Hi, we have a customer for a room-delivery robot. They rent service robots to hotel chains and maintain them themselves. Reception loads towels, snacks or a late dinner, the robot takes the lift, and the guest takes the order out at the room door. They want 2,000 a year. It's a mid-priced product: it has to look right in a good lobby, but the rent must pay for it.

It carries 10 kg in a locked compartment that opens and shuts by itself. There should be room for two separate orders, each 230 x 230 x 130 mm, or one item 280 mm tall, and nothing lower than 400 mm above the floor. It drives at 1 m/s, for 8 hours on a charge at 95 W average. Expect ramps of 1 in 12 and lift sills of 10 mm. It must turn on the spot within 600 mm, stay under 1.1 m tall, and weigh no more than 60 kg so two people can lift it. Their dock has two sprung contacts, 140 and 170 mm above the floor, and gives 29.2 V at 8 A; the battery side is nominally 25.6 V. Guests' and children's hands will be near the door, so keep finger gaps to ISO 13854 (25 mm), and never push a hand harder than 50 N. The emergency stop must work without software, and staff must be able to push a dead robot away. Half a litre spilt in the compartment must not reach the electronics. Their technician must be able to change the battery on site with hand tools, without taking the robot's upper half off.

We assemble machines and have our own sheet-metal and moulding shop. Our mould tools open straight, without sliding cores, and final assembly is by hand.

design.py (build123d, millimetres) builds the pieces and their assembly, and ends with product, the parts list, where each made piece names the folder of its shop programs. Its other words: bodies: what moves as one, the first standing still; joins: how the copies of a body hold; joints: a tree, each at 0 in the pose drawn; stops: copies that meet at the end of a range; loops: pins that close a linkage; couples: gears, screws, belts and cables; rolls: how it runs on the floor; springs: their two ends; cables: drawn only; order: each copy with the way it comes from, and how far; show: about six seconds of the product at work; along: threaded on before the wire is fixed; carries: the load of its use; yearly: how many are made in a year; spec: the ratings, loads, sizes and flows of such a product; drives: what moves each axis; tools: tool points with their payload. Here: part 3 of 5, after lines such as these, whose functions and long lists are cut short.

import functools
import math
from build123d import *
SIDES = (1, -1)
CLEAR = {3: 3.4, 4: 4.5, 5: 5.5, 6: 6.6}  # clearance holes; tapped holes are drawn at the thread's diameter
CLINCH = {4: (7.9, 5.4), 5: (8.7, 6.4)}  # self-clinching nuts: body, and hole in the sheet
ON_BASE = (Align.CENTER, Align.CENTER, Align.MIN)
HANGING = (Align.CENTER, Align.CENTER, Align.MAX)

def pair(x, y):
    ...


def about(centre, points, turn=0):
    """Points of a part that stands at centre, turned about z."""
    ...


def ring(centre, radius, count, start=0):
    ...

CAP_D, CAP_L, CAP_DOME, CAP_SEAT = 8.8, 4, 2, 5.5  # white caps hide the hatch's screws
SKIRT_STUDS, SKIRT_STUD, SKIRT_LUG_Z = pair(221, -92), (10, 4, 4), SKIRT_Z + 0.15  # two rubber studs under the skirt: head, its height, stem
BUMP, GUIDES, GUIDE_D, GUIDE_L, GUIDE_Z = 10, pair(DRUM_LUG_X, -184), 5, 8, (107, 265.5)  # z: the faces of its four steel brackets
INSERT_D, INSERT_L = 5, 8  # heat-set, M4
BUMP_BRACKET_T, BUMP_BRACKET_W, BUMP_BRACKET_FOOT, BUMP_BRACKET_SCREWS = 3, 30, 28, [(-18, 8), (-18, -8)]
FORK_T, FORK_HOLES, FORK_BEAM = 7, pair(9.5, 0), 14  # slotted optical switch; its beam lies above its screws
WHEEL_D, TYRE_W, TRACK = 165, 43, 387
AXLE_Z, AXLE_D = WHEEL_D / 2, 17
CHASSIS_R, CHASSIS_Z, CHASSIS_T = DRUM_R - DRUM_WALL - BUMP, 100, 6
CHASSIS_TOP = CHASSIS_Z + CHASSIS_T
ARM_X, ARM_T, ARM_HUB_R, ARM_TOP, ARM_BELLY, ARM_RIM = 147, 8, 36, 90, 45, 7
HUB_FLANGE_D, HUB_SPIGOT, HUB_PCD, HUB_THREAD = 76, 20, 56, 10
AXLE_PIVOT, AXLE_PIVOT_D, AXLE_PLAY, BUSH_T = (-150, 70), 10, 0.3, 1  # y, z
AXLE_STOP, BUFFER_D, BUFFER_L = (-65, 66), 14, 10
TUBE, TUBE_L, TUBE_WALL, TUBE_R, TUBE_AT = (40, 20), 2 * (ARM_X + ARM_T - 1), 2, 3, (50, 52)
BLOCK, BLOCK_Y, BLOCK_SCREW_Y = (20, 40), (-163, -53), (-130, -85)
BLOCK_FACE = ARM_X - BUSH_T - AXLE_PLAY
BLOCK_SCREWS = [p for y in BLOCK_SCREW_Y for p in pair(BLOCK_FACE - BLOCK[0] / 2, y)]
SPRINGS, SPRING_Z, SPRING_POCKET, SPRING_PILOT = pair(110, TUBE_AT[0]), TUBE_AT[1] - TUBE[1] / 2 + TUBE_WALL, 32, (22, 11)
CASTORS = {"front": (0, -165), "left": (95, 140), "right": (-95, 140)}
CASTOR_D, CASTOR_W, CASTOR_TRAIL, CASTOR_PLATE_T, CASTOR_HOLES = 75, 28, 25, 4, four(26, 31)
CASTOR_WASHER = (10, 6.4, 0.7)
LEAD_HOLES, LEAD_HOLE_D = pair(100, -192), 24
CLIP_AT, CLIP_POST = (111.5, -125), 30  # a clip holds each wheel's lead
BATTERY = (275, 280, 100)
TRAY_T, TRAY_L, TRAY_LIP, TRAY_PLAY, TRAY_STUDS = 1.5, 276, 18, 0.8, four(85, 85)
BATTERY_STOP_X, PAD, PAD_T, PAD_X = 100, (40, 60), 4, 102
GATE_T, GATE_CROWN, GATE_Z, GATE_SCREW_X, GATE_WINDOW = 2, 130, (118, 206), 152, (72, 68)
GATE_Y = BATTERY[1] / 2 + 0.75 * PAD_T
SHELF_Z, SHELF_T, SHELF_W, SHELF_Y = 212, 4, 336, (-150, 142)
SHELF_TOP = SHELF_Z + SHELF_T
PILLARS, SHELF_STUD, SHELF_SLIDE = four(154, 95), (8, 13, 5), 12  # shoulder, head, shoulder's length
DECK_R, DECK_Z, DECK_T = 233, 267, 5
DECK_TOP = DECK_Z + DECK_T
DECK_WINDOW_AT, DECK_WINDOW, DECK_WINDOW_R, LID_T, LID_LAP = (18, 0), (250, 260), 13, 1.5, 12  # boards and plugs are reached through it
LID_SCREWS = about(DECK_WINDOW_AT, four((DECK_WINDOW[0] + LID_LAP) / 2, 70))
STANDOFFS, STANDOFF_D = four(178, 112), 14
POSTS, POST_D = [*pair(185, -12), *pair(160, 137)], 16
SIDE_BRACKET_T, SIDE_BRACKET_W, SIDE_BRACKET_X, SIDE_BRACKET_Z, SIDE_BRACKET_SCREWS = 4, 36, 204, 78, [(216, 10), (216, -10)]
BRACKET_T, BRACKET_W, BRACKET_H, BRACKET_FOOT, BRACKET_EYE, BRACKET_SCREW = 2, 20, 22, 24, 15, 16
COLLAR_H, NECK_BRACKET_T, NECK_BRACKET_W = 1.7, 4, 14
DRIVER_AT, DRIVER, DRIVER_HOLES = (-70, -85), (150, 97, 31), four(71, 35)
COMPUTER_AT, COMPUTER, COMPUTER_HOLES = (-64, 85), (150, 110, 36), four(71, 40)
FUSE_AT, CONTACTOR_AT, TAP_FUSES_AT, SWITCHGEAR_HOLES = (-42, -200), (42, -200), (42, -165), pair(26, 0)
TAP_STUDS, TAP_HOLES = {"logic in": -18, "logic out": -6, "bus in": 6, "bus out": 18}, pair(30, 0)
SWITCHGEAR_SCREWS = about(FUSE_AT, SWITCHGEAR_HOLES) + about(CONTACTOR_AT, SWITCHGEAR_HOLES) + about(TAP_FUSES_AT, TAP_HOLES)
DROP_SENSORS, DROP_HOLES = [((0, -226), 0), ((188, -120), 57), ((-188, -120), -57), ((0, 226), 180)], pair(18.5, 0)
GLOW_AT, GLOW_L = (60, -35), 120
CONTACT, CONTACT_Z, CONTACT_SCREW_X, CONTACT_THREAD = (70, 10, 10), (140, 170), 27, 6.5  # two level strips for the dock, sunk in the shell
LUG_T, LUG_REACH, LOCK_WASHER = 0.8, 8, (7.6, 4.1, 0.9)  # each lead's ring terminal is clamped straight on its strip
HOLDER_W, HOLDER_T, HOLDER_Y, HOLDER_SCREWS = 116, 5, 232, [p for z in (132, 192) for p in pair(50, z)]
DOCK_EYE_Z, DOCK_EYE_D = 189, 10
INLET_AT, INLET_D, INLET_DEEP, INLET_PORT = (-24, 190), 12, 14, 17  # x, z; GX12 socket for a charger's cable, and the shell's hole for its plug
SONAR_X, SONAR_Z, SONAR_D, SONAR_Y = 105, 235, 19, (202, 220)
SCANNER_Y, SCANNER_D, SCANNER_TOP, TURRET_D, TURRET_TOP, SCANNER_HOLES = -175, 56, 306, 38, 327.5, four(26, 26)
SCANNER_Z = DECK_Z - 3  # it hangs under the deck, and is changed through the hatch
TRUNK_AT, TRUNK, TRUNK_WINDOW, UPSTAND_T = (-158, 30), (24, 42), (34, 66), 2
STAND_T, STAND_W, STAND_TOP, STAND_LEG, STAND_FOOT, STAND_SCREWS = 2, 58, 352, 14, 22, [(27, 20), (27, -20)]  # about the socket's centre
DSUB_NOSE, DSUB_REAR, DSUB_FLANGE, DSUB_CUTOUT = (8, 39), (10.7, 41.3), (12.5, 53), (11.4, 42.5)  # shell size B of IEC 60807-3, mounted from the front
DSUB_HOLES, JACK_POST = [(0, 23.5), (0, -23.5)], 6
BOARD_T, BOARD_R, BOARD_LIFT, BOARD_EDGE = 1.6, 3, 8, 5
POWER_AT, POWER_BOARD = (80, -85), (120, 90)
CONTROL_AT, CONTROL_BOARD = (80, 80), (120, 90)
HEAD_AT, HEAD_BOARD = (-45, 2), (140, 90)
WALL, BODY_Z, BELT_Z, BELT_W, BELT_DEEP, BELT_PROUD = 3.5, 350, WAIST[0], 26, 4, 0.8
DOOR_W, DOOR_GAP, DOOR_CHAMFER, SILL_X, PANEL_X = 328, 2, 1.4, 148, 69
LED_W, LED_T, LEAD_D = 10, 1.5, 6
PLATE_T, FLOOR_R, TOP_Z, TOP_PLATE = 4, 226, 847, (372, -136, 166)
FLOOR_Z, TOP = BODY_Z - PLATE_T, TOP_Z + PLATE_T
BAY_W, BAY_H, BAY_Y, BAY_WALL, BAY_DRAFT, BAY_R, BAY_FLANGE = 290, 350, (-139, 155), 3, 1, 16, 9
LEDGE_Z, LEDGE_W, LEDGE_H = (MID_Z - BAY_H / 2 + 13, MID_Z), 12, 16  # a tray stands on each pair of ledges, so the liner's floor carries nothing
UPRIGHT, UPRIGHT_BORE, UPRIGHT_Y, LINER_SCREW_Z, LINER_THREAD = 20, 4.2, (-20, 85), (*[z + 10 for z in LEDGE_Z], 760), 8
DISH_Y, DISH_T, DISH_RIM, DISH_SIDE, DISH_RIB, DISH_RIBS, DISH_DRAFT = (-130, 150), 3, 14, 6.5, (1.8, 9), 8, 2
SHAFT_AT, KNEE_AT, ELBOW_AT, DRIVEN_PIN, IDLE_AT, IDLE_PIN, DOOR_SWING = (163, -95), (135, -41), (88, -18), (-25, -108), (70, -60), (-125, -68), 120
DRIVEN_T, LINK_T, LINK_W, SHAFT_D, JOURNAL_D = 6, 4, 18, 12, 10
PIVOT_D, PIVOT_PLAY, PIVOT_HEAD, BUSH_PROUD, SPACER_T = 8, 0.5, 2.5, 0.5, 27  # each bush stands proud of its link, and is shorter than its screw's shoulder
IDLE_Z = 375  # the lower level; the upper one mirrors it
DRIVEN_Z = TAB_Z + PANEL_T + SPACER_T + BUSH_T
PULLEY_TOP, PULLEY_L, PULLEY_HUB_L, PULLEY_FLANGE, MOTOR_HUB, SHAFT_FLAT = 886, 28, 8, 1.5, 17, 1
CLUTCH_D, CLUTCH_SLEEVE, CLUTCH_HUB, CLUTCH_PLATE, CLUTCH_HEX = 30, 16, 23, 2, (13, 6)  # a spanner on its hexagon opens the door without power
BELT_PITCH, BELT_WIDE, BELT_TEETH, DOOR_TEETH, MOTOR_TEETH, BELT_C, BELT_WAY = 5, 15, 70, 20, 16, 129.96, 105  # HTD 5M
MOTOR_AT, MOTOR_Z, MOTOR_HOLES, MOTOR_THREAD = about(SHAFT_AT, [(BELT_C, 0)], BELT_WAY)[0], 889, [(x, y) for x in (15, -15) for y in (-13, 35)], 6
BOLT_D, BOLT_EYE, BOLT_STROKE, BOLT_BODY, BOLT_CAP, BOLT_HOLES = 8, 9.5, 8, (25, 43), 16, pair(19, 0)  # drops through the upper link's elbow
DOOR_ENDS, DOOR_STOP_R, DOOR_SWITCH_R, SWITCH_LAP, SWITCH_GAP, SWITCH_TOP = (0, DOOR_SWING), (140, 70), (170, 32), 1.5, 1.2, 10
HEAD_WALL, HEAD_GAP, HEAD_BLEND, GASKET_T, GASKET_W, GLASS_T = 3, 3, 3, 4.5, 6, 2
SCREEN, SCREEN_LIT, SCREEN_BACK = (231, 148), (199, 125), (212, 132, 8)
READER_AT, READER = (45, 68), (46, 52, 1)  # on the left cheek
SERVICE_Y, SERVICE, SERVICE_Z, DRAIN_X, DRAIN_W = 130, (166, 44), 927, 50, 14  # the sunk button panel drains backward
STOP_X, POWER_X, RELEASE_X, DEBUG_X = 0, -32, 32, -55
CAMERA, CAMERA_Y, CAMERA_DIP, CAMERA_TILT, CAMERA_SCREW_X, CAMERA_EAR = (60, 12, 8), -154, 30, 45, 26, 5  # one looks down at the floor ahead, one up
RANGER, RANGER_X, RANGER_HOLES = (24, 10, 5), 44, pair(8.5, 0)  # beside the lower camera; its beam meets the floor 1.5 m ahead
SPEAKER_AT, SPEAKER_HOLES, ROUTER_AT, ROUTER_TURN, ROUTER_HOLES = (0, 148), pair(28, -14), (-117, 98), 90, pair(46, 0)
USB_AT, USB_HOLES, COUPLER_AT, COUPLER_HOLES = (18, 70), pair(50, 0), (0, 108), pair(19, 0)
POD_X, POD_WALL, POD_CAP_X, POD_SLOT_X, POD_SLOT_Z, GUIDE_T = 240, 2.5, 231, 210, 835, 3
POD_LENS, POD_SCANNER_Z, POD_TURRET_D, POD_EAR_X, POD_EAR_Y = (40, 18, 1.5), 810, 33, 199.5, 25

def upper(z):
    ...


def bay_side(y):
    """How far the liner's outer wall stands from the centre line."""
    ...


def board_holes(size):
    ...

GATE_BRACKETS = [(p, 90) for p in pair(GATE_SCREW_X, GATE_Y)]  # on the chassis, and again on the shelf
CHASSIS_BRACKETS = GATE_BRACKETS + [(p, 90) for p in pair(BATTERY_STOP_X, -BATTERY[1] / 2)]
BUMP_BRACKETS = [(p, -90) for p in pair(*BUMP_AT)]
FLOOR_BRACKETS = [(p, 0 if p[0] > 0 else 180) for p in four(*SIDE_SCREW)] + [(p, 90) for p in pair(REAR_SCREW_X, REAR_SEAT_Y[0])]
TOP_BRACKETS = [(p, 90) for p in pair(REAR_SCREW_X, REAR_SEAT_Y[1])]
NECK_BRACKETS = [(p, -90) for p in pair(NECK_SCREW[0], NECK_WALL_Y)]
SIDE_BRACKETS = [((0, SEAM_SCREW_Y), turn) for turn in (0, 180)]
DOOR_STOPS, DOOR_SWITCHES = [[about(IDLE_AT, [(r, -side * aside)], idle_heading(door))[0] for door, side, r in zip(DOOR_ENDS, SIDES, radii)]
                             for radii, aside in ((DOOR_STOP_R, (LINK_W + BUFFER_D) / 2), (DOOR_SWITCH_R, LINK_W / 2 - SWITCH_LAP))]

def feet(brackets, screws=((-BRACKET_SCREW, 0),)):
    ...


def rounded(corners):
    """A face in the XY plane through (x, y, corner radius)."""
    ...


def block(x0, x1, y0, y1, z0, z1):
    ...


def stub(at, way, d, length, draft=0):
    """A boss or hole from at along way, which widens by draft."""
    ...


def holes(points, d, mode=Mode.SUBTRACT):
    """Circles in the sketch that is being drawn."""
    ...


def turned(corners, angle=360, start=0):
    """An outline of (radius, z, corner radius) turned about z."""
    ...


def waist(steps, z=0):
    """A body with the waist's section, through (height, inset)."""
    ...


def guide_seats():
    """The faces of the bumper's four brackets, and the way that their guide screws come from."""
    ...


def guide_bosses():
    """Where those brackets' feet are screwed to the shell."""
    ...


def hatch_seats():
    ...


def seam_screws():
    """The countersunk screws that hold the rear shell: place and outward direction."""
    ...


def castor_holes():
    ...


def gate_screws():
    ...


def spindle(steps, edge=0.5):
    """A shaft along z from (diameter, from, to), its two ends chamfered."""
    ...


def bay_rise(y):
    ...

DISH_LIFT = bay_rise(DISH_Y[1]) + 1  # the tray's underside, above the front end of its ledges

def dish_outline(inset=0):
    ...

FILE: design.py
def make_spill_tray():
    """Serves as the shelf too. Its runners level it on the drafted ledges, and its ears drop between the liner's screw heads."""
    (front, back), (rib, deep), high = DISH_Y, DISH_RIB, DISH_T + DISH_RIM
    ledge = Plane((0, BAY_Y[0], -DISH_LIFT), x_dir=(1, 0, 0), z_dir=(0, -bay_rise(BAY_Y[0] + 1), 1))
    with BuildPart() as tray:
        for side in SIDES:
            with BuildSketch():
                SlotCenterPoint(*[(side * (bay_side(y) - BAY_WALL - DISH_SIDE - 1.4), y) for y in ((front + back) / 2, front + 12)], rib + 0.6)
            extrude(amount=-deep, taper=1)
        split(bisect_by=ledge)
        extrude(dish_outline(), amount=high, taper=-DISH_DRAFT)
        for side in SIDES:
            for y in (UPRIGHT_Y[0] + 6.5, UPRIGHT_Y[1] - 6.5):
                with BuildSketch():
                    with Locations((side * (bay_side(y) - BAY_WALL - DISH_SIDE / 2 - 1), y)):
                        Rectangle(DISH_SIDE + 0.6, 2.4)
                extrude(amount=high, taper=-1)
        extrude(Pos(0, 0, DISH_T) * dish_outline(DISH_T - 0.5), amount=DISH_RIM, taper=-DISH_DRAFT, mode=Mode.SUBTRACT)
        with BuildSketch():
            for k in range(DISH_RIBS):
                y = front + 10 + k * (back - front - 20) / (DISH_RIBS - 1)
                with Locations((0, y)):
                    Rectangle(2 * (bay_side(y) - BAY_WALL - LEDGE_W - 1), rib)
        extrude(amount=-deep, taper=1)
    return tray.part


# ======== Circuit boards, bare

def bare_board(size):
    with BuildPart() as board:
        with BuildSketch():
            RectangleRounded(*size, BOARD_R)
            holes(board_holes(size), 3.2)
        extrude(amount=BOARD_T)
    return board.part


def make_power_board():
    return bare_board(POWER_BOARD)


def make_control_board():
    return bare_board(CONTROL_BOARD)


def make_head_board():
    return bare_board(HEAD_BOARD)


# ======== Bought pieces

HEADS = {"ISO7380": {3: (5.7, 1.65, 2), 4: (7.6, 2.2, 2.5), 5: (9.5, 2.75, 3), 6: (10.5, 3.3, 4)}, "ISO4762": {4: (7, 4, 3), 5: (8.5, 5, 4), 6: (10, 6, 5)},
         "ISO10642": {4: (8.96, 2.48, 2.5)}, "TAPPING": {2.9: (5.5, 2.4, 1.6), 3.5: (6.6, 2.9, 2), 4.2: (8, 3.5, 2.4)}}  # across, high, key

@functools.cache
def make_screw(kind, d, length):
    across, high, key = HEADS[kind][d]
    r, tip = across / 2, [(0, -length, 0), (0.38 * d, -length, 0), (d / 2, 0.12 * d - length, 0)]
    if kind == "TAPPING":
        tip = [(0, -length, 0), (0.1 * d, -length, 0), (d / 2, 0.8 * d - length, 0)]
    head = {"ISO10642": [(d / 2, -high, 0), (r, 0, 0)], "ISO4762": [(d / 2, 0, 0), (r, 0, 0), (r, high, 0.5)],
            "TAPPING": [(d / 2, 0, 0), (r, 0, 0), (r, high, 0.45 * high)]}.get(kind, [(d / 2, 0, 0), (r, 0, 0), (r, 0.15 * high, 0), (0.8 * r, 0.6 * high, 0.4 * r), (0.42 * r, high, 0)])
    top = head[-1][1]
    with BuildPart() as screw:
        add(turned([*tip, *head, (0, top, 0)]))
        with BuildSketch(Plane.XY.offset(top)):
            RegularPolygon(key / 2, 6, major_radius=False)
        extrude(amount=-0.6 * high, mode=Mode.SUBTRACT)
    return screw.part


def make_shoulder_screw(shoulder, thread, length, head=PIVOT_HEAD, d=PIVOT_D, across=13):
    with BuildPart() as screw:
        add(spindle([(thread, -length, 0), (d - 0.04, 0, shoulder), (across, shoulder, shoulder + head)]))
        with BuildSketch(Plane.XY.offset(shoulder + head)):
            RegularPolygon(d / 4, 6, major_radius=False)
        extrude(amount=-2.4, mode=Mode.SUBTRACT)
    return screw.part


def make_sleeve(outer, bore, high):
    with BuildPart() as sleeve:
        Cylinder(outer / 2, high, align=ON_BASE)
        Hole(bore / 2)
    return sleeve.part


def make_bush(bore, length, flange):
    with BuildPart() as bush:
        add(spindle([(bore + 2, BUSH_T - length, 0), (flange, 0, BUSH_T)], 0.3))
        Hole(bore / 2)
    return bush.part


def make_clinch_nut(d):
    body, shank = CLINCH[d]
    with BuildPart() as nut:
        Cylinder(body / 2, 2, align=ON_BASE)
        Cylinder(shank / 2, 0.9, align=HANGING)
        Hole(d / 2)
    return nut.part


def make_insert():
    with BuildPart() as insert:
        Cylinder(INSERT_D / 2, INSERT_L, align=HANGING)
        Hole(2)
    return insert.part


def make_clinch_stud(d, length):
    with BuildPart() as stud:
        Cylinder(d / 2, length, align=ON_BASE)
        chamfer(stud.edges().group_by(Axis.Z)[-1], 0.12 * d)
    return stud.part


def make_ring_terminal():
    """Bent square: the barrel stands up beside the screw."""
    with BuildPart() as terminal:
        with BuildSketch():
            SlotCenterPoint((LUG_REACH / 2 - 1, 0), (0, 0), 8)
            Circle(2.15, mode=Mode.SUBTRACT)
        extrude(amount=LUG_T)
        add(stub((LUG_REACH, 0, 0), (0, 0, 1), 4.5, 12))
        add(stub((LUG_REACH, 0, 12), (0, 0, -1), 3, 8), mode=Mode.SUBTRACT)
    return terminal.part


def make_hex_standoff(d, length):
    with BuildPart() as standoff:
        with BuildSketch():
            RegularPolygon(d * 0.9, 6, major_radius=False)
        extrude(amount=length)
        Cylinder(d / 2, PLATE_T + 1, align=HANGING)
        add(stub((0, 0, length), (0, 0, -1), d, min(length - 1.5, 9)), mode=Mode.SUBTRACT)
    return standoff.part


def make_grommet(hole, panel):
    r, lip = hole / 2, hole / 2 + 2
    with BuildPart() as grommet:
        add(turned([(r - 2, -2, 0.8), (lip, -2, 0.8), (lip, 0, 0), (r, 0, 0), (r, panel, 0), (lip, panel, 0), (lip, panel + 2, 0.8), (r - 2, panel + 2, 0.8)]))
    return grommet.part


def make_trunk_edging():
    with BuildPart() as edging:
        for grow, amount in ((2, 1), (0, -PLATE_T)):
            with BuildSketch():
                RectangleRounded(*[size + 2 * grow for size in TRUNK], 8 + grow)
                RectangleRounded(*[size - 2 for size in TRUNK], 7, mode=Mode.SUBTRACT)
            extrude(amount=amount)
    return edging.part


# Cable clip, to its data sheet
P_CLIP_NYLON_D = 7  # diameter of the cable or bundle that it holds
P_CLIP_NYLON_W = 10  # width of the band
P_CLIP_NYLON_T = 1.2  # thickness of the band
P_CLIP_NYLON_BEND = 1  # inner radius of the upper leg's bend
P_CLIP_NYLON_HOLE = 4.4  # screw hole
P_CLIP_NYLON_HX = 11.5  # from the cable's axis to the screw
P_CLIP_NYLON_END = 16.5  # from the cable's axis to the legs' end


def make_p_clip_nylon_band():
    r, b = P_CLIP_NYLON_D / 2 + P_CLIP_NYLON_T / 2, P_CLIP_NYLON_BEND + P_CLIP_NYLON_T / 2  # to the middle of the band: the loop, the upper leg's bend
    zl, zu = r + P_CLIP_NYLON_T / 2, 1.5 * P_CLIP_NYLON_T + 0.2
    fall = math.asin((zl - zu - b) / (r + b))
    xb = (r + b) * math.cos(fall)
    deg = math.degrees(fall)
    with BuildPart() as band:
        with BuildLine(Plane.XZ) as path:
            Line((P_CLIP_NYLON_END, P_CLIP_NYLON_T / 2), (0, P_CLIP_NYLON_T / 2))
            CenterArc((0, zl), r, -90, -270 - deg)
            CenterArc((xb, zu + b), b, 180 - deg, 90 + deg)
            Line((xb, zu), (P_CLIP_NYLON_END, zu))
        with BuildSketch(Plane(origin=(P_CLIP_NYLON_END, 0, P_CLIP_NYLON_T / 2), x_dir=(0, 1, 0), z_dir=(-1, 0, 0))):
            Rectangle(P_CLIP_NYLON_W, P_CLIP_NYLON_T)
        sweep(path=path.line)
        with Locations((P_CLIP_NYLON_HX, 0)):
            Cylinder(P_CLIP_NYLON_HOLE / 2, 10, mode=Mode.SUBTRACT)
        fillet(band.edges().filter_by(Axis.Z).group_by(Axis.X)[-1], 0.4 * P_CLIP_NYLON_W)  # the legs' rounded ends
    return band.part


# Hub motor, about its axle: z points out of the robot
HUB_R, HUB_BEARING, HUB_BEARING_Z, HUB_SEAT = 66, (17, 35, 10), (-TYRE_W / 2, 8), ARM_X + ARM_T - TRACK / 2
HUB_HOLES = ring((0, 0), HUB_PCD / 2, 4, 45)


def make_hub_stator():
    with BuildPart() as stator:
        add(spindle([(HUB_SPIGOT, HUB_SEAT - ARM_T, HUB_SEAT), (HUB_FLANGE_D, HUB_SEAT, -TYRE_W / 2 - 1),  # the brake's magnet is its mounting flange
                     (AXLE_D, -TYRE_W / 2 - 1, -11.5), (AXLE_D + 5, -11.5, 8), (AXLE_D, 8, 18)]))
        add([stub((x, y, HUB_SEAT), (0, 0, 1), 6, HUB_THREAD) for x, y in HUB_HOLES], mode=Mode.SUBTRACT)
        with BuildSketch():
            Circle(55)
            Circle(30, mode=Mode.SUBTRACT)
            with PolarLocations(47, 27):
                Rectangle(20, 4, mode=Mode.SUBTRACT)  # winding slots
        extrude(amount=11, both=True)
        Cylinder(31, 4)
        add(stub((0, 0, HUB_SEAT - ARM_T), (0, 0, 1), 8, 8), mode=Mode.SUBTRACT)  # the lead leaves through the axle
    return stator.part


def make_hub_rotor():  # case, magnets and cover as one piece, and each bearing as one ring
    w, seat = TYRE_W / 2, HUB_BEARING[1] / 2
    with BuildPart() as rotor:
        add(turned([(seat, -w, 0), (24, -w, 0), (30, 2 - w, 0), (HUB_R, 2 - w, 0), (HUB_R, w - 2, 0), (30, w - 2, 0), (24, w, 0), (0, w, 0), (0, 19, 0), (seat - 2, 19, 0), (seat - 2, 18, 0),
                    (seat, 18, 0), (seat, 8, 0), (23, 8, 0), (26, 15, 0), (55.6, 15, 0), (55.6, -15, 0), (26, -15, 0), (23, -11.5, 0), (seat, -11.5, 0)]))
        with Locations((0, 0, w - 2)), PolarLocations(60, 8):
            Cylinder(3, 1.5, align=ON_BASE)  # cover screws
    return rotor.part


def make_tyre():
    w, r = TYRE_W / 2, WHEEL_D / 2
    grooves = [c for z in (-13, -6.5, 0, 6.5, 13) for c in ((r, z - 0.8, 0), (r - 1.5, z - 0.5, 0), (r - 1.5, z + 0.5, 0), (r, z + 0.8, 0))]
    with BuildPart() as tyre:
        add(turned([(HUB_R, -w, 0), (r, -w, 3), *grooves, (r, w, 3), (HUB_R, w, 0)]))
    return tyre.part


# Castor: the plate's top is z = 0, the roller trails along y
CASTOR_CROWN, CASTOR_AXLE = -CASTOR_PLATE_T - 9, (0, CASTOR_TRAIL, CASTOR_D / 2 - CHASSIS_Z)


def make_castor_plate():
    with BuildPart() as plate:
        with BuildSketch():
            RectangleRounded(67, 77, 6)
            holes(CASTOR_HOLES, CLEAR[6])
        extrude(amount=-CASTOR_PLATE_T)
        add(turned([(0, -1, 0), (18, -1, 0), (18, -CASTOR_PLATE_T, 0), (23, CASTOR_CROWN + 4.55, 0), (5, CASTOR_CROWN + 4.55, 0), (5, CASTOR_CROWN - 2.7, 0),
                    (7.5, CASTOR_CROWN - 2.7, 0), (5, CASTOR_CROWN - 5, 0), (0, CASTOR_CROWN - 5, 0)]))  # upper race and king pin
    return plate.part


def make_castor_fork():
    with BuildPart() as fork:
        with BuildSketch(Plane.YZ):
            add(rounded([(-25, CASTOR_CROWN, 0), (-25, CASTOR_CROWN - 9, 0), (CASTOR_TRAIL - 4, CASTOR_AXLE[2] - 12, 8), (CASTOR_TRAIL + 12, CASTOR_AXLE[2] - 12, 8), (25, CASTOR_CROWN, 0)]))
        extrude(amount=CASTOR_W / 2 + 4.5, both=True)
        with Locations((0, 0, CASTOR_CROWN - 2.5)):
            Box(CASTOR_W + 4, 100, 100, align=HANGING, mode=Mode.SUBTRACT)
        with Locations((0, 0, CASTOR_CROWN)):
            Cone(25, 23, 4.5, align=ON_BASE)  # lower race
            Cylinder(5.1, 20, mode=Mode.SUBTRACT)
        with Locations(CASTOR_AXLE):
            Cylinder(4, CASTOR_W + 12, rotation=(0, 90, 0))  # riveted axle
    return fork.part


def make_castor_roller():
    w, r = CASTOR_W / 2, CASTOR_D / 2
    half = [(4.1, w + 1.8, 0), (9, w + 1.8, 0), (9, w - 6, 0), (25, w - 6, 0), (27, w, 0), (r, w, 3)]
    with BuildPart() as roller:
        add(turned(half + [(x, -z, c) for x, z, c in half[::-1]]))
    return roller.part


def cased(size, feet_at, hole, foot_t=2, plugs=(), fins=0):
    """A unit in a box on a flange that reaches out to its screws; plugs are (x, y, z, along x, along y, high)."""
    reach = max(abs(x) for x, y in feet_at)
    with BuildPart() as unit:
        with BuildSketch():
            RectangleRounded(2 * reach + 2 * hole, size[1], 3)
            holes(feet_at, CLEAR[hole])
        extrude(amount=foot_t)
        with BuildSketch():
            RectangleRounded(2 * reach - 2.5 * hole, size[1], 2)
        extrude(amount=size[2])
        if fins:
            with Locations((0, 0, size[2])), GridLocations(8, 0, fins, 1):
                Box(4, size[1], 6, align=HANGING, mode=Mode.SUBTRACT)
        for *at, length, width, high in plugs:
            with Locations(tuple(at)):
                Box(length, width, high)
    return unit.part


DRIVER_PLUGS = {"plus": (52, -1), "minus": (38, -1), "left": (8, -1), "right": (-38, -1), "bus": (45, 1), "enable": (15, 1)}  # x, and front or back
COMPUTER_PLUGS = {"network": -45, "hub": -22, "scanner": 0, "supply": 26, "control": 52}
PLUG_L, PLUG_Z = 8, 16


def make_wheel_driver():
    return cased(DRIVER, DRIVER_HOLES, 4, plugs=[(x, y * DRIVER[1] / 2, PLUG_Z, 12, 2 * PLUG_L, 12) for x, y in DRIVER_PLUGS.values()], fins=14)


def make_computer():
    return cased(COMPUTER, COMPUTER_HOLES, 4, plugs=[(x, -COMPUTER[1] / 2, PLUG_Z, 12, 2 * PLUG_L, 9) for x in COMPUTER_PLUGS.values()], fins=15)


BATTERY_PLUGS = {"plus": -24, "minus": 0, "logic": 24, "gauge": 48}
BATTERY_PLUG_Z = 82


def make_battery():
    with BuildPart() as battery:
        Box(*BATTERY, align=ON_BASE)
        fillet(battery.edges(), 5)
        with Locations(*[(x, -BATTERY[1] / 2, BATTERY_PLUG_Z) for x in BATTERY_PLUGS.values()]):
            Box(16, 2 * PLUG_L, 12)
    return battery.part


def make_fuse_holder():
    return cased((60, 24, 22), SWITCHGEAR_HOLES, 4, plugs=[(x, 0, 24, 9, 9, 8) for x in (-14, 14)])


def make_contactor():
    return cased((60, 28, 36), SWITCHGEAR_HOLES, 4, plugs=[(x, 0, 38, 8, 9, 8) for x in (-14, 0, 14)])


def make_tap_fuse_block():
    return cased((68, 24, 22), TAP_HOLES, 4, plugs=[(x, 0, 24, 9, 9, 8) for x in TAP_STUDS.values()])


ROUTER_PLUGS = {"computer": -32, "display": -12, "supply": 8}  # 50 mm lie free before them
USB_PLUGS = {"computer": -39, "right scanner": -26, "camera 1": -13, "camera 2": 0, "debug": 13, "left scanner": 26, "supply": 39}
USB_TOP, COUPLER_TOP, COUPLER_PLUGS = 20, 24, pair(7, 0)


def make_router():
    with BuildPart() as router:
        add(cased((98, 50, 20), ROUTER_HOLES, 3, plugs=[(x, -25, 12, 12, 10, 9) for x in ROUTER_PLUGS.values()]))
        add([stub((x, 18, 20), (0, 0, 1), 8, 32) for x in (-20, 20)])  # Wi-Fi and 4G aerials
    return router.part


def make_usb_hub():
    return cased((106, 36, USB_TOP - 4), USB_HOLES, 3, plugs=[(x, 0, USB_TOP - 4, 7, 14, 8) for x in USB_PLUGS.values()])


def make_head_coupler():
    """The trunk and the buttons' loom plug in on top."""
    return cased((44, 14, 14), COUPLER_HOLES, 3, plugs=[(x, 0, COUPLER_TOP - 6, 11, 10, 12) for x, _ in COUPLER_PLUGS])


def make_trunk_socket():
    with BuildPart() as socket:
        with BuildSketch():
            RectangleRounded(*DSUB_FLANGE, 1)
            holes(DSUB_HOLES, 3.1)
        extrude(amount=1)
        for size, amount in ((DSUB_REAR, -6), (DSUB_NOSE, JACK_POST + 0.5)):
            with BuildSketch():
                RectangleRounded(*size, 2)
            extrude(amount=amount)
    return socket.part


PLUG_W, PLUG_H = 16, 40


def make_trunk_plug():
    """z = 0 lies on the jack posts."""
    with BuildPart() as plug:
        with BuildSketch():
            RectangleRounded(PLUG_W, DSUB_FLANGE[1] + 2, 2)
            holes(DSUB_HOLES, CLEAR[3])
        extrude(amount=4)
        with BuildSketch():
            RectangleRounded(PLUG_W, DSUB_NOSE[1], 3)
        extrude(amount=PLUG_H)
        with BuildSketch():
            for grow, mode in ((0.7, Mode.ADD), (0.1, Mode.SUBTRACT)):
                RectangleRounded(*[size + 2 * grow for size in DSUB_NOSE], 2 + grow, mode=mode)
        extrude(amount=1 - JACK_POST)
    return plug.part


def make_speaker():
    with BuildPart() as speaker:
        with BuildSketch():
            RectangleRounded(48, 30, 3)
        extrude(amount=32)
        with BuildSketch():
            with Locations((0, SPEAKER_HOLES[0][1])):
                SlotOverall(64, 8)
            holes(SPEAKER_HOLES, CLEAR[3])
        extrude(amount=2)
        add(stub((0, 12, 17), (0, 1, 0), 8, 3, 70), mode=Mode.SUBTRACT)  # cone
    return speaker.part


def make_drop_sensor():
    with BuildPart() as sensor:
        add(cased((43, 13, 13), DROP_HOLES, 3))
        add([stub((x, 0, 13), (0, 0, 1), 7, 1) for x in (-9, 9)])
    return sensor.part


def make_sonar():
    return spindle([(SONAR_D + 4, SONAR_Y[0], SONAR_Y[0] + 6), (SONAR_D, SONAR_Y[0] + 6, SONAR_Y[1])])


def make_bumper_switch():
    with BuildPart() as switch:
        with BuildSketch():
            RectangleRounded(25.4, 7, 3)
            with Locations((0, (FORK_BEAM + 2.5 - 7) / 2)):
                Rectangle(13, FORK_BEAM + 2.5 + 7)
            with Locations((0, FORK_BEAM)):
                Rectangle(5, 13, mode=Mode.SUBTRACT)
            holes(FORK_HOLES, 3.2)
        extrude(amount=FORK_T)
    return switch.part


def make_screw_cap():
    with BuildPart() as cap:
        add(stub((0, 0, 0), (0, 0, 1), CAP_D, CAP_L + CAP_DOME, 2))
        fillet(cap.edges().group_by(Axis.Z)[-1], CAP_DOME)
    return cap.part


def make_skirt_stud():
    head, high, stem = SKIRT_STUD
    with BuildPart() as stud:
        Cylinder(head / 2, high, align=HANGING)
        fillet(stud.edges().group_by(Axis.Z)[0], high - 1)
        Cylinder(stem / 2 + 0.02, 5, align=ON_BASE)
    return stud.part


def make_dock_receiver():
    return spindle([(DOCK_EYE_D, -HOLDER_T - 3, 0), (DOCK_EYE_D + 3, 0, 2), (DOCK_EYE_D, 2, CONTACT[1])])


def make_charging_socket():
    with BuildPart() as socket:
        add(spindle([(INLET_D - 3, -INLET_DEEP, -HOLDER_T - 4), (INLET_D, -HOLDER_T - 4, 0), (INLET_D + 3, 0, 2), (INLET_D, 2, 8)]))
        add(stub((0, 0, 8), (0, 0, -1), INLET_D - 2.5, 7), mode=Mode.SUBTRACT)
        add([stub((x, y, 1), (0, 0, 1), 1.2, 5.5) for x, y in pair(2.2, 0)])
    return socket.part


def make_glow_strip():
    with BuildPart() as strip:
        Box(LED_W, GLOW_L, 1, align=ON_BASE)
        with GridLocations(0, 16, 1, 7):
            Box(5, 5, 2.5, align=ON_BASE)
    return strip.part


@functools.cache
def led_band():
    h = LED_W / 2
    return waist([(-h, BELT_DEEP - LED_T), (h, BELT_DEEP - LED_T)]).cut(waist([(-h - 1, BELT_DEEP), (h + 1, BELT_DEEP)]))


def make_door_leds():
    with BuildPart() as strip:
        add(led_band() & block(4 - DOOR_W / 2, DOOR_W / 2 - 4, -200, -60, -20, 20))
    return strip.part


def make_side_leds():
    with BuildPart() as strip:
        add(led_band() & block(PANEL_X + 5, 200, -128, 200, -20, 20))
    return strip.part


def make_pod_lamp():
    with BuildPart() as lamp:
        Box(4, 20, 12)
    return lamp.part


def make_scanner_body():
    top = SCANNER_TOP - SCANNER_Z
    with BuildPart() as scanner:
        with BuildSketch():
            RectangleRounded(60, 60, 4)
            holes(SCANNER_HOLES, CLEAR[3])
        extrude(amount=3)
        Cylinder(SCANNER_D / 2, top, align=ON_BASE)
        chamfer(scanner.edges().group_by(Axis.Z)[-1], 2)
        add(stub((0, 0, top), (0, 0, -1), 12.1, 10), mode=Mode.SUBTRACT)
    return scanner.part


def make_turret(d, high):
    """A scanner's turning head, with its sending and receiving lens."""
    with BuildPart() as turret:
        add(spindle([(12, -9.95, 0.5), (d, 0.5, high)], 1))
        add([stub((x, 3 - d / 2, high / 2), (0, -1, 0), 8, 5) for x in (-6, 6)], mode=Mode.SUBTRACT)
    return turret.part


def make_pod_scanner_body():
    """z = 0 is the face under the turret."""
    ear = POD_EAR_X - POD_SLOT_X
    with BuildPart() as scanner:
        Cylinder(POD_TURRET_D / 2, 4, align=HANGING)
        with BuildSketch(Plane.XY.offset(-3)):
            RectangleRounded(38, 38, 5)
        extrude(amount=-21)
        with BuildSketch(Plane.XY.offset(ear)):
            SlotOverall(2 * POD_EAR_Y + 8, 9)
            holes(pair(POD_EAR_Y, 0), 3.2)
        extrude(amount=-2)
        add(stub((0, 0, 0), (0, 0, -1), 12.1, 10), mode=Mode.SUBTRACT)
    return scanner.part


def make_depth_camera():
    with BuildPart() as camera:
        with BuildSketch():
            RectangleRounded(*CAMERA[:2], 3)
            holes(pair(CAMERA_SCREW_X, 0), CLEAR[3])
        extrude(amount=CAMERA[2])
        add([stub((x, 0, CAMERA_EAR), (0, 0, 1), 6.4, CAMERA[2]) for x, _ in pair(CAMERA_SCREW_X, 0)], mode=Mode.SUBTRACT)
        add([stub((x, 0, CAMERA[2]), (0, 0, -1), 6, 1) for x in (-17, 0, 17)], mode=Mode.SUBTRACT)
    return camera.part


def make_range_sensor():
    with BuildPart() as sensor:
        with BuildSketch():
            RectangleRounded(*RANGER[:2], 2)
            holes(RANGER_HOLES, CLEAR[3])
        extrude(amount=RANGER[2])
        add([stub((x, 0, RANGER[2]), (0, 0, -1), 3, 1) for x in (-2, 2)], mode=Mode.SUBTRACT)
    return sensor.part


def make_display():
    with BuildPart() as display:
        with BuildSketch():
            RectangleRounded(*SCREEN, 3)
        extrude(amount=GLASS_T)
        Box(*SCREEN_BACK, align=HANGING)
        with Locations((0, 0, GLASS_T)):
            Box(*[size + 2.2 for size in SCREEN_LIT], 1, align=HANGING, mode=Mode.SUBTRACT)  # the glass lies here on foam tape
    return display.part


def make_display_glass():
    with BuildPart() as glass:
        Box(*SCREEN_LIT, 1, align=HANGING)
    return glass.part


def make_card_reader():
    with BuildPart() as reader:
        with BuildSketch():
            RectangleRounded(READER[1], READER[0], 3)
        extrude(amount=READER[2] + 0.2)
    return reader.part


# Emergency stop button, to its data sheet
ESTOP_D = 16  # threaded body in the hole
ESTOP_COLLAR = 20  # collar diameter
ESTOP_COLLAR_H = 5  # collar height
ESTOP_HEAD = 30  # mushroom head diameter
ESTOP_HEAD_H = 14  # head height
ESTOP_RISE = 27  # head's top above the panel, without a key
ESTOP_TRAVEL = 4  # travel to the latch
ESTOP_KEY_D = 0  # lock barrel in the head, 0 for twist release
ESTOP_PANEL = 2  # panel thickness that it is drawn for
ESTOP_MAX_PANEL = 3.5  # thickest panel
ESTOP_NUT = 20  # fixing ring diameter
ESTOP_NUT_H = 4  # fixing ring height
ESTOP_DEEP = 28  # depth behind the panel's front, without solder tabs
ESTOP_BLOCK_W = 8.8  # width of one contact block
ESTOP_BLOCK_L = 17.8  # length of the contact blocks
ESTOP_BLOCKS = 2  # contact blocks side by side
ESTOP_SCREW = 0  # head of a terminal screw, turned from behind (0: solder tabs)
ESTOP_TERM_W = 2.8  # solder tab's width (0: screw terminals)
ESTOP_TERM_T = 0.5  # solder tab's thickness
ESTOP_TERM_L = 6  # solder tab's length


def make_estop_body():
    with BuildPart() as body:
        Cylinder(ESTOP_COLLAR / 2, ESTOP_COLLAR_H, align=(Align.CENTER, Align.CENTER, Align.MIN))
        fillet(body.edges().group_by(Axis.Z)[-1], 1.2)
        Cylinder(ESTOP_D / 2, ESTOP_MAX_PANEL + ESTOP_NUT_H + 2, rotation=(180, 0, 0), align=(Align.CENTER, Align.CENTER, Align.MIN))
        with Locations((0, 0, ESTOP_COLLAR_H)):
            Cylinder(0.41 * ESTOP_D + 0.15, 2 * ESTOP_TRAVEL + 2, mode=Mode.SUBTRACT)  # the head's stem slides here
    return body.part


def make_estop_head():
    with BuildPart() as head:
        with Locations((0, 0, ESTOP_RISE - ESTOP_HEAD_H / 2)):
            Cylinder(ESTOP_HEAD / 2, ESTOP_HEAD_H)
        fillet(head.edges().group_by(Axis.Z)[-1], 0.5 * ESTOP_HEAD_H)
        fillet(head.edges().group_by(Axis.Z)[0], 1.5)
        with Locations((0, 0, ESTOP_COLLAR_H - 0.8)):
            Cylinder(0.41 * ESTOP_D, ESTOP_RISE - ESTOP_COLLAR_H - 2, align=(Align.CENTER, Align.CENTER, Align.MIN))
        if ESTOP_KEY_D:
            with Locations((0, 0, ESTOP_RISE - 1)):
                Cylinder(ESTOP_KEY_D / 2, 5, align=(Align.CENTER, Align.CENTER, Align.MIN))
            with Locations((0, 0, ESTOP_RISE + 4)):
                Box(2, 0.55 * ESTOP_KEY_D, 6, mode=Mode.SUBTRACT)  # keyway
        else:
            with BuildSketch(Plane.XY.offset(ESTOP_RISE)):  # arrows that show the way to turn
                for a in (0, 120, 240):
                    SlotArc(CenterArc((0, 0), 0.19 * ESTOP_HEAD, a, 60), 0.035 * ESTOP_HEAD)
                    with Locations(Location((0.19 * ESTOP_HEAD * math.cos(math.radians(a)), 0.19 * ESTOP_HEAD * math.sin(math.radians(a)), 0), (0, 0, a + 30))):
                        RegularPolygon(0.07 * ESTOP_HEAD, 3)
            extrude(amount=-0.7, mode=Mode.SUBTRACT)
    return head.part


def make_estop_nut():
    with BuildPart() as nut:
        with Locations((0, 0, -ESTOP_PANEL - ESTOP_NUT_H / 2)):
            Cylinder(ESTOP_NUT / 2, ESTOP_NUT_H)
            with PolarLocations(ESTOP_NUT / 2, 12):
                Cylinder(0.05 * ESTOP_NUT, ESTOP_NUT_H, mode=Mode.SUBTRACT)
            Cylinder(ESTOP_D / 2, ESTOP_NUT_H, mode=Mode.SUBTRACT)
    return nut.part


def make_estop_contacts():
    top = -ESTOP_MAX_PANEL - ESTOP_NUT_H - 2
    with BuildPart() as contacts:
        with Locations((0, 0, top - 3)):
            Box(ESTOP_COLLAR, ESTOP_COLLAR, 6)  # coupling on the body's end
        fillet(contacts.edges().filter_by(Axis.Z), 2)
        with Locations((0, 0, (top - 6 - ESTOP_DEEP) / 2)):
            with GridLocations(ESTOP_BLOCK_W, 0, ESTOP_BLOCKS, 1):
                Box(ESTOP_BLOCK_W - 0.3, ESTOP_BLOCK_L, ESTOP_DEEP + top - 6)
        if ESTOP_SCREW:
            with GridLocations(ESTOP_BLOCK_W, ESTOP_BLOCK_L, ESTOP_BLOCKS, 2):
                with Locations((0, 0, 8 - ESTOP_DEEP)):
                    Box(4.5, 12, 4.5, mode=Mode.SUBTRACT)  # the wire goes in at the block's end
            with GridLocations(ESTOP_BLOCK_W, ESTOP_BLOCK_L - 10, ESTOP_BLOCKS, 2):
                with Locations((0, 0, -ESTOP_DEEP)):
                    Cylinder(ESTOP_SCREW / 2 + 0.5, 6, mode=Mode.SUBTRACT)
                with Locations((0, 0, 2.2 - ESTOP_DEEP)):
                    Cylinder(ESTOP_SCREW / 2, 2.4)  # terminal screw, sunk
                with Locations((0, 0, 1 - ESTOP_DEEP)):
                    Box(ESTOP_SCREW, 1, 1.6, mode=Mode.SUBTRACT)
        else:
            with Locations((0, 0, -ESTOP_DEEP - ESTOP_TERM_L / 2)):
                with GridLocations(ESTOP_BLOCK_W, ESTOP_BLOCK_L - 1.6 * ESTOP_TERM_W, ESTOP_BLOCKS, 2):
                    Box(ESTOP_TERM_W, ESTOP_TERM_T, ESTOP_TERM_L)
    return contacts.part


def make_panel_button():
    return spindle([(13, -26, -12), (16, -12, 0), (18, 0, 2), (13, 2, 3)])


def make_debug_socket():
    """With its sealing cap on."""
    return spindle([(13, -26, -12), (16, -12, 0), (19, 0, 2), (17, 2, 8)])


def make_panel_nut():
    with BuildPart() as nut:
        with BuildSketch():
            RegularPolygon(9.5, 6, major_radius=False, rotation=30)
            Circle(8, mode=Mode.SUBTRACT)
        extrude(amount=-3)
    return nut.part


SWITCH_FACE = upper(IDLE_Z) + SWITCH_GAP - TOP


def make_door_switch():
    return spindle([(8, SWITCH_FACE, SWITCH_TOP)])


def make_nut(d, across, high):
    with BuildPart() as nut:
        with BuildSketch():
            RegularPolygon(across / 2, 6, major_radius=False)
            Circle(d / 2, mode=Mode.SUBTRACT)
        extrude(amount=high)
    return nut.part


def make_lock_body():
    """Shot-bolt solenoid: its flange lies on z = 0, its coil hangs down close to the link, and its cap holds the bolt's switch."""
    with BuildPart() as body:
        with BuildSketch():
            SlotOverall(2 * BOLT_HOLES[0][0] + 12, BOLT_BODY[0] + 3)
            holes(BOLT_HOLES, CLEAR[4])
        extrude(amount=3)
        add(spindle([(BOLT_BODY[0], -BOLT_BODY[1], BOLT_CAP)]))
        Hole(BOLT_D / 2 + 0.05)
    return body.part


def make_lock_bolt():
    """Its spring shoots it; the knob on top lifts it by hand."""
    return spindle([(BOLT_D, upper(DRIVEN_Z) - DRIVEN_T + 0.5 - TOP, BOLT_CAP), (BOLT_D + 4, BOLT_CAP, BOLT_CAP + 4)], 0.8)


def make_gear_motor():
    """Worm gear motor 58 x 40: its seat is z = 0, the motor lies along y."""
    with BuildPart() as motor:
        with BuildSketch():
            with Locations((0, 11)):
                RectangleRounded(40, 58, 3)
        extrude(amount=33)
        Cylinder(6.5, 1, align=HANGING)
        Hole(4.05)
        add([stub((x, y, 0), (0, 0, 1), 4, MOTOR_THREAD) for x, y in MOTOR_HOLES], mode=Mode.SUBTRACT)
        add([stub((0, 40, 16.5), (0, 1, 0), 31.5, 52), stub((0, 92, 16.5), (0, 1, 0), 24, 8)])  # motor and Hall encoder
    return motor.part


def make_gear_motor_shaft():
    with BuildPart() as shaft:
        add(spindle([(8, -15, 33)], 0.4))
        add(block(3, 5, -5, 5, -15, -3), mode=Mode.SUBTRACT)
    return shaft.part


def pitch_radius(teeth):
    return teeth * BELT_PITCH / (2 * math.pi)


def toothed(teeth):
    """A pulley's teeth, in the sketch that is being drawn."""
    tips = pitch_radius(teeth) - 0.57
    Circle(tips)
    with PolarLocations(tips - 0.6, teeth):
        Circle(1.56, mode=Mode.SUBTRACT)


def set_screw_holes(hub):
    return [stub((0, 0, PULLEY_HUB_L / 2), way, 4, hub) for way in ((1, 0, 0), (0, 1, 0))]


def make_motor_pulley():
    low = PULLEY_HUB_L + PULLEY_FLANGE
    with BuildPart() as pulley:
        Cylinder(MOTOR_HUB / 2, PULLEY_HUB_L, align=ON_BASE)
        with BuildSketch(Plane.XY.offset(low)):
            toothed(MOTOR_TEETH)
        extrude(amount=PULLEY_L - PULLEY_FLANGE - low)
        with Locations((0, 0, PULLEY_HUB_L), (0, 0, PULLEY_L - PULLEY_FLANGE)):
            Cylinder(14, PULLEY_FLANGE, align=ON_BASE)
        Hole(4)
        add(set_screw_holes(MOTOR_HUB), mode=Mode.SUBTRACT)
    return pulley.part


CLUTCH_FACES = (PULLEY_HUB_L + CLUTCH_PLATE, PULLEY_L - CLUTCH_PLATE)


def make_door_clutch():  # its friction linings and disc spring are drawn as two plates
    near, far = CLUTCH_FACES
    with BuildPart() as clutch:
        add(spindle([(CLUTCH_HUB, 0, PULLEY_HUB_L), (CLUTCH_D, PULLEY_HUB_L, near), (CLUTCH_SLEEVE, near, far), (CLUTCH_D, far, PULLEY_L)]))
        add([stub((0, 0, 0), (0, 0, 1), JOURNAL_D, PULLEY_L), *set_screw_holes(CLUTCH_HUB)], mode=Mode.SUBTRACT)
        with BuildSketch():
            RegularPolygon(CLUTCH_HEX[0] / 2, 6, major_radius=False)
        extrude(amount=-CLUTCH_HEX[1])
    return clutch.part


def make_door_pulley():
    near, far = CLUTCH_FACES
    with BuildPart() as pulley:
        with BuildSketch(Plane.XY.offset(near)):
            toothed(DOOR_TEETH)
            Circle(CLUTCH_SLEEVE / 2 + 0.03, mode=Mode.SUBTRACT)
        extrude(amount=far - near)
    return pulley.part


def make_timing_belt():  # drawn without its teeth
    big, small = pitch_radius(DOOR_TEETH), pitch_radius(MOTOR_TEETH)
    lean = math.degrees(math.acos((big - small) / BELT_C))

    def loop(rise):
        a, b = [[about(c, [(r + rise, 0)], t)[0] for t in (lean, far, -lean)] for c, r, far in (((0, 0), big, 180), ((BELT_C, 0), small, 0))]
        return Wire([Edge.make_three_point_arc(*a), Edge.make_line(a[2], b[2]), Edge.make_three_point_arc(*b[::-1]), Edge.make_line(b[0], a[0])])

    with BuildPart() as belt:
        extrude(Face(loop(1.17), [loop(-0.57)]), amount=BELT_WIDE / 2, both=True)
    return belt.part


def make_set_screw(length):
    with BuildPart() as screw:
        add(spindle([(4, -length, 0)], 0.4))
        with BuildSketch():
            RegularPolygon(1, 6, major_radius=False)
        extrude(amount=-2.5, mode=Mode.SUBTRACT)
    return screw.part


# ======== Where the copies stand

DOWN = Rot(180, 0, 0)
BOTH = [Rot(0, 0, 0), Rot(0, 0, 180)]  # the robot's left and right
BELTS = [Pos(0, 0, BELT_Z) * Rot(0, turn, 0) for turn in (0, 180)]


def on(points, z):
    return [Pos(x, y, z) for x, y in points]


def under(points, z):
    return [Pos(x, y, z) * DOWN for x, y in points]


def facing(seats):
    return [Plane(at, z_dir=way).location for at, way in seats]


def levels(at, z, up=True):
    """A piece of the door linkage on the lower level, and its mirror image on the upper."""
    return on([at], z) + under([at], upper(z)) if up else under([at], z) + on([at], upper(z))


def standing(brackets, z):
    return [Pos(*at, z) * Rot(0, 0, turn) for at, turn in brackets]


def well_screws(brackets):
    return [b * Pos(3, 0, BRACKET_EYE) * Rot(0, 90, 0) for b in brackets]


def set_screws(pulley, bore, length):
    """One on the shaft's flat, one on its round."""
    return [pulley * Rot(0, 0, turn) * Pos(bore / 2 - flat + length, 0, PULLEY_HUB_L / 2) * Rot(0, 90, 0) for turn, flat in ((0, SHAFT_FLAT), (90, 0))]


def on_axle(x, at):
    """On each side, looking outward; at is y and z."""
    return facing([((side * x, *at), (side, 0, 0)) for side in SIDES])


def rearward(y, points):
    """On an upright face, looking forward; points are x and z."""
    return [Plane.XZ.offset(-y).location * Pos(p) for p in points]


def on_bump_brackets(z):
    return [place * Plane((0, 0, z - CHASSIS_TOP), x_dir=(0, 1, 0), z_dir=(1, 0, 0)).location for place in standing(BUMP_BRACKETS, CHASSIS_TOP)]

BRACKET_LEVELS = [(CHASSIS_BRACKETS, CHASSIS_TOP), (GATE_BRACKETS, SHELF_TOP), (FLOOR_BRACKETS, BODY_Z), (TOP_BRACKETS, TOP)]
GUIDE_BRACKETS = [Plane((x, y - BRACKET_EYE, z), x_dir=way, z_dir=(0, 1, 0)).location for (x, y, z), way in guide_seats()]
TERMINALS = rearward(HOLDER_Y + HOLDER_T, [(0, z) for z in CONTACT_Z])
HUBS = [turn * Pos(TRACK / 2, 0, AXLE_Z) * Rot(0, 90, 0) for turn in BOTH]
BOARDS = [(POWER_AT, POWER_BOARD, SHELF_TOP), (CONTROL_AT, CONTROL_BOARD, SHELF_TOP), (HEAD_AT, HEAD_BOARD, TOP)]
CAMERA_BRACKET = Pos(0, CAMERA_Y, TOP) * Rot(0, 0, 90)
POD_SCANNERS = [turn * Plane((POD_SLOT_X, 0, POD_SCANNER_Z), x_dir=(0, 1, 0), z_dir=(1, 0, 0)).location for turn in BOTH]
PULLEYS = [Pos(*at, PULLEY_TOP) * Rot(0, 0, turn) * DOWN for at, turn in ((SHAFT_AT, 180), (MOTOR_AT, -45))]
BUTTONS = [(x, SERVICE_Y) for x in (POWER_X, RELEASE_X, DEBUG_X, STOP_X)]
BATTERY_Z = CHASSIS_TOP + TRAY_T
HERE = [Location()]
AT = {
    "Chassis": on([(0, 0)], CHASSIS_Z),
    "Grommet": on(LEAD_HOLES, CHASSIS_Z),
    "Castor plate": on(CASTORS.values(), CHASSIS_Z),
    "Castor fork": on(CASTORS.values(), CHASSIS_Z),
    "Castor roller": [place * Pos(CASTOR_AXLE) * Rot(0, 90, 0) for place in on(CASTORS.values(), CHASSIS_Z)],
    "Castor washer": under(castor_holes(), CHASSIS_Z - CASTOR_PLATE_T),
    "Castor screw": under(castor_holes(), CHASSIS_Z - CASTOR_PLATE_T - CASTOR_WASHER[2]),
    "Drop sensor": [place * DOWN for place in standing(DROP_SENSORS, CHASSIS_Z)],
    "Drop sensor screw": under([p for at, turn in DROP_SENSORS for p in about(at, DROP_HOLES, turn)], CHASSIS_Z - 2),
    "Underglow strip": under(pair(*GLOW_AT), CHASSIS_Z),
    "Clip post": under(pair(*CLIP_AT), CHASSIS_Z),
    "Lead clip": [Pos(side * CLIP_AT[0], CLIP_AT[1], CHASSIS_Z - CLIP_POST) * turn * DOWN * Pos(-P_CLIP_NYLON_HX, 0) for side, turn in zip(SIDES, BOTH)],
    "Clip screw": under(pair(*CLIP_AT), CHASSIS_Z - CLIP_POST - 2 * P_CLIP_NYLON_T - 0.2),
    "Wheel carrier": [Plane.YZ.offset(x).location for x in (ARM_X, -ARM_X - ARM_T)],
    "Axle tube": [Pos(0, *TUBE_AT)],
    "Carrier bush": [place * DOWN for place in on_axle(ARM_X, AXLE_PIVOT)],
    "Pivot block": on(pair(BLOCK_SCREWS[0][0], 0), CHASSIS_Z),
    "Block screw": under(BLOCK_SCREWS, CHASSIS_Z - BLOCK[1]),
    "Axle pivot screw": on_axle(BLOCK_FACE, AXLE_PIVOT),
    "Buffer": on_axle(BLOCK_FACE, AXLE_STOP) + under(DOOR_STOPS, TOP_Z),
    "Buffer screw": on_axle(BLOCK_FACE, AXLE_STOP) + under(DOOR_STOPS, TOP_Z),
    "Hub screw": [hub * Pos(x, y, HUB_SEAT - ARM_T) * DOWN for hub in HUBS for x, y in HUB_HOLES],
    "Hub motor stator": HUBS,
    "Hub motor rotor": HUBS,
    "Hub motor bearing": [hub * Pos(0, 0, z) for hub in HUBS for z in HUB_BEARING_Z],
    "Tyre": HUBS,
    "Suspension spring": on(SPRINGS, SPRING_Z),
    "Spring pilot": under(SPRINGS, CHASSIS_Z),
    "Pilot screw": under(SPRINGS, CHASSIS_Z - SPRING_PILOT[1]),
    "Battery tray": on([(0, 0)], CHASSIS_TOP),
    "Tray stud": under(TRAY_STUDS, BATTERY_Z),
    "Tray nut": under(TRAY_STUDS, CHASSIS_Z),
    "Battery": on([(0, 0)], BATTERY_Z),
    "Battery gate": rearward(HOLDER_Y, [(0, 0)]),
    "Battery pad": rearward(GATE_Y, pair(PAD_X, sum(GATE_Z) / 2)),
    "Gate screw": [place * DOWN for place in rearward(GATE_Y + GATE_T, gate_screws())],
    "Fuse holder": on([FUSE_AT], CHASSIS_TOP),
    "Contactor": on([CONTACTOR_AT], CHASSIS_TOP),
    "Tap fuse block": on([TAP_FUSES_AT], CHASSIS_TOP),
    "Switchgear screw": on(SWITCHGEAR_SCREWS, CHASSIS_TOP + 2),
    "Panel bracket": [place for brackets, z in BRACKET_LEVELS for place in standing(brackets, z)] + GUIDE_BRACKETS,
    "Neck bracket": standing(NECK_BRACKETS, DECK_TOP),
    "Bracket screw": [place for brackets, z in BRACKET_LEVELS for place in on(feet(brackets), z + BRACKET_T)],
    "Neck bracket screw": on(feet(NECK_BRACKETS), DECK_TOP + NECK_BRACKET_T),
    "Contact holder": [Plane.XZ.offset(-HOLDER_Y - HOLDER_T).location],
    "Charging contact": [Pos(0, HOLDER_Y + HOLDER_T + CONTACT[1] / 2, z) for z in CONTACT_Z],
    "Contact screw": facing([((x * CONTACT_SCREW_X, HOLDER_Y, z), (0, -1, 0)) for z in CONTACT_Z for x in SIDES]),
    "Ring terminal": TERMINALS,
    "Terminal washer": [place * Pos(0, 0, LUG_T) for place in TERMINALS],
    "Terminal screw": [place * Pos(0, 0, LUG_T + LOCK_WASHER[2]) for place in TERMINALS],
    "Dock receiver": [place * DOWN for place in rearward(HOLDER_Y + HOLDER_T, [(0, DOCK_EYE_Z)])],
    "Charging socket": [place * DOWN for place in rearward(HOLDER_Y + HOLDER_T, [INLET_AT])],
    "Socket nut": rearward(HOLDER_Y, [INLET_AT]),
    "Holder nut": rearward(HOLDER_Y - GATE_T, HOLDER_SCREWS),
    "Holder screw": [place * DOWN for place in rearward(HOLDER_Y + HOLDER_T, HOLDER_SCREWS)],
    "Shelf pillar": on(PILLARS, CHASSIS_TOP),
    "Pillar screw": under(PILLARS, CHASSIS_Z),
    "Shelf stud": on(PILLARS, SHELF_Z),
    "Electronics shelf": on([(0, 0)], SHELF_Z),
    "Wheel driver": on([DRIVER_AT], SHELF_TOP),
    "Computer": on([COMPUTER_AT], SHELF_TOP),
    "Unit screw": on(about(DRIVER_AT, DRIVER_HOLES) + about(COMPUTER_AT, COMPUTER_HOLES), SHELF_TOP + 2),
    "Board standoff": [place for at, size, z in BOARDS for place in on(about(at, board_holes(size)), z)],
    "Board screw": [place for at, size, z in BOARDS for place in on(about(at, board_holes(size)), z + BOARD_LIFT + BOARD_T)],
    "Power board": on([POWER_AT], SHELF_TOP + BOARD_LIFT),
    "Control board": on([CONTROL_AT], SHELF_TOP + BOARD_LIFT),
    "Head board": on([HEAD_AT], TOP + BOARD_LIFT),
    "Side bracket": [place * DOWN for place in standing(SIDE_BRACKETS, DECK_Z)],
    "Side bracket screw": under(feet(SIDE_BRACKETS, SIDE_BRACKET_SCREWS), DECK_Z - SIDE_BRACKET_T),
    "Deck standoff": on(STANDOFFS, CHASSIS_TOP),
    "Standoff screw": under(STANDOFFS, CHASSIS_Z) + on(STANDOFFS, DECK_TOP),
    "Deck": on([(0, 0)], DECK_Z),
    "Deck lid": on([(0, 0)], DECK_TOP),
    "Lid screw": on(LID_SCREWS, DECK_TOP + LID_T),
    "Trunk edging": under([TRUNK_AT], DECK_Z) + on([TRUNK_AT], TOP),
    "Socket stand": on([TRUNK_AT], DECK_TOP),
    "Stand screw": on(about(TRUNK_AT, STAND_SCREWS), DECK_TOP + STAND_T),
    "Trunk socket": on([TRUNK_AT], STAND_TOP),
    "Jack post": on(about(TRUNK_AT, DSUB_HOLES), STAND_TOP + 1),
    "Trunk plug": on([TRUNK_AT], STAND_TOP + 1 + JACK_POST),
    "Plug screw": on(about(TRUNK_AT, DSUB_HOLES), STAND_TOP + 1 + JACK_POST + 4),
    "Slot post": on(POSTS, DECK_TOP),
    "Post screw": under(POSTS, DECK_Z) + on(POSTS, BODY_Z),
    "Scanner body": on([(0, SCANNER_Y)], SCANNER_Z),
    "Scanner turret": on([(0, SCANNER_Y)], SCANNER_TOP),
    "Scanner screw": under(about((0, SCANNER_Y), SCANNER_HOLES), SCANNER_Z),
    "Front shell": HERE,
    "Rear shell": HERE,
    "Seam screw": facing(seam_screws()),
    "Shell insert": facing(guide_bosses() + hatch_seats()),
    "Guide bracket screw": [seat * Pos(0, 0, BRACKET_T) for seat in facing(guide_bosses())],
    "Guide screw": facing(guide_seats()),
    "Guide washer": on(GUIDES, CHASSIS_TOP),
    "Bumper bracket": standing(BUMP_BRACKETS, CHASSIS_TOP),
    "Bumper bracket screw": on(feet(BUMP_BRACKETS, BUMP_BRACKET_SCREWS), CHASSIS_TOP + BUMP_BRACKET_T),
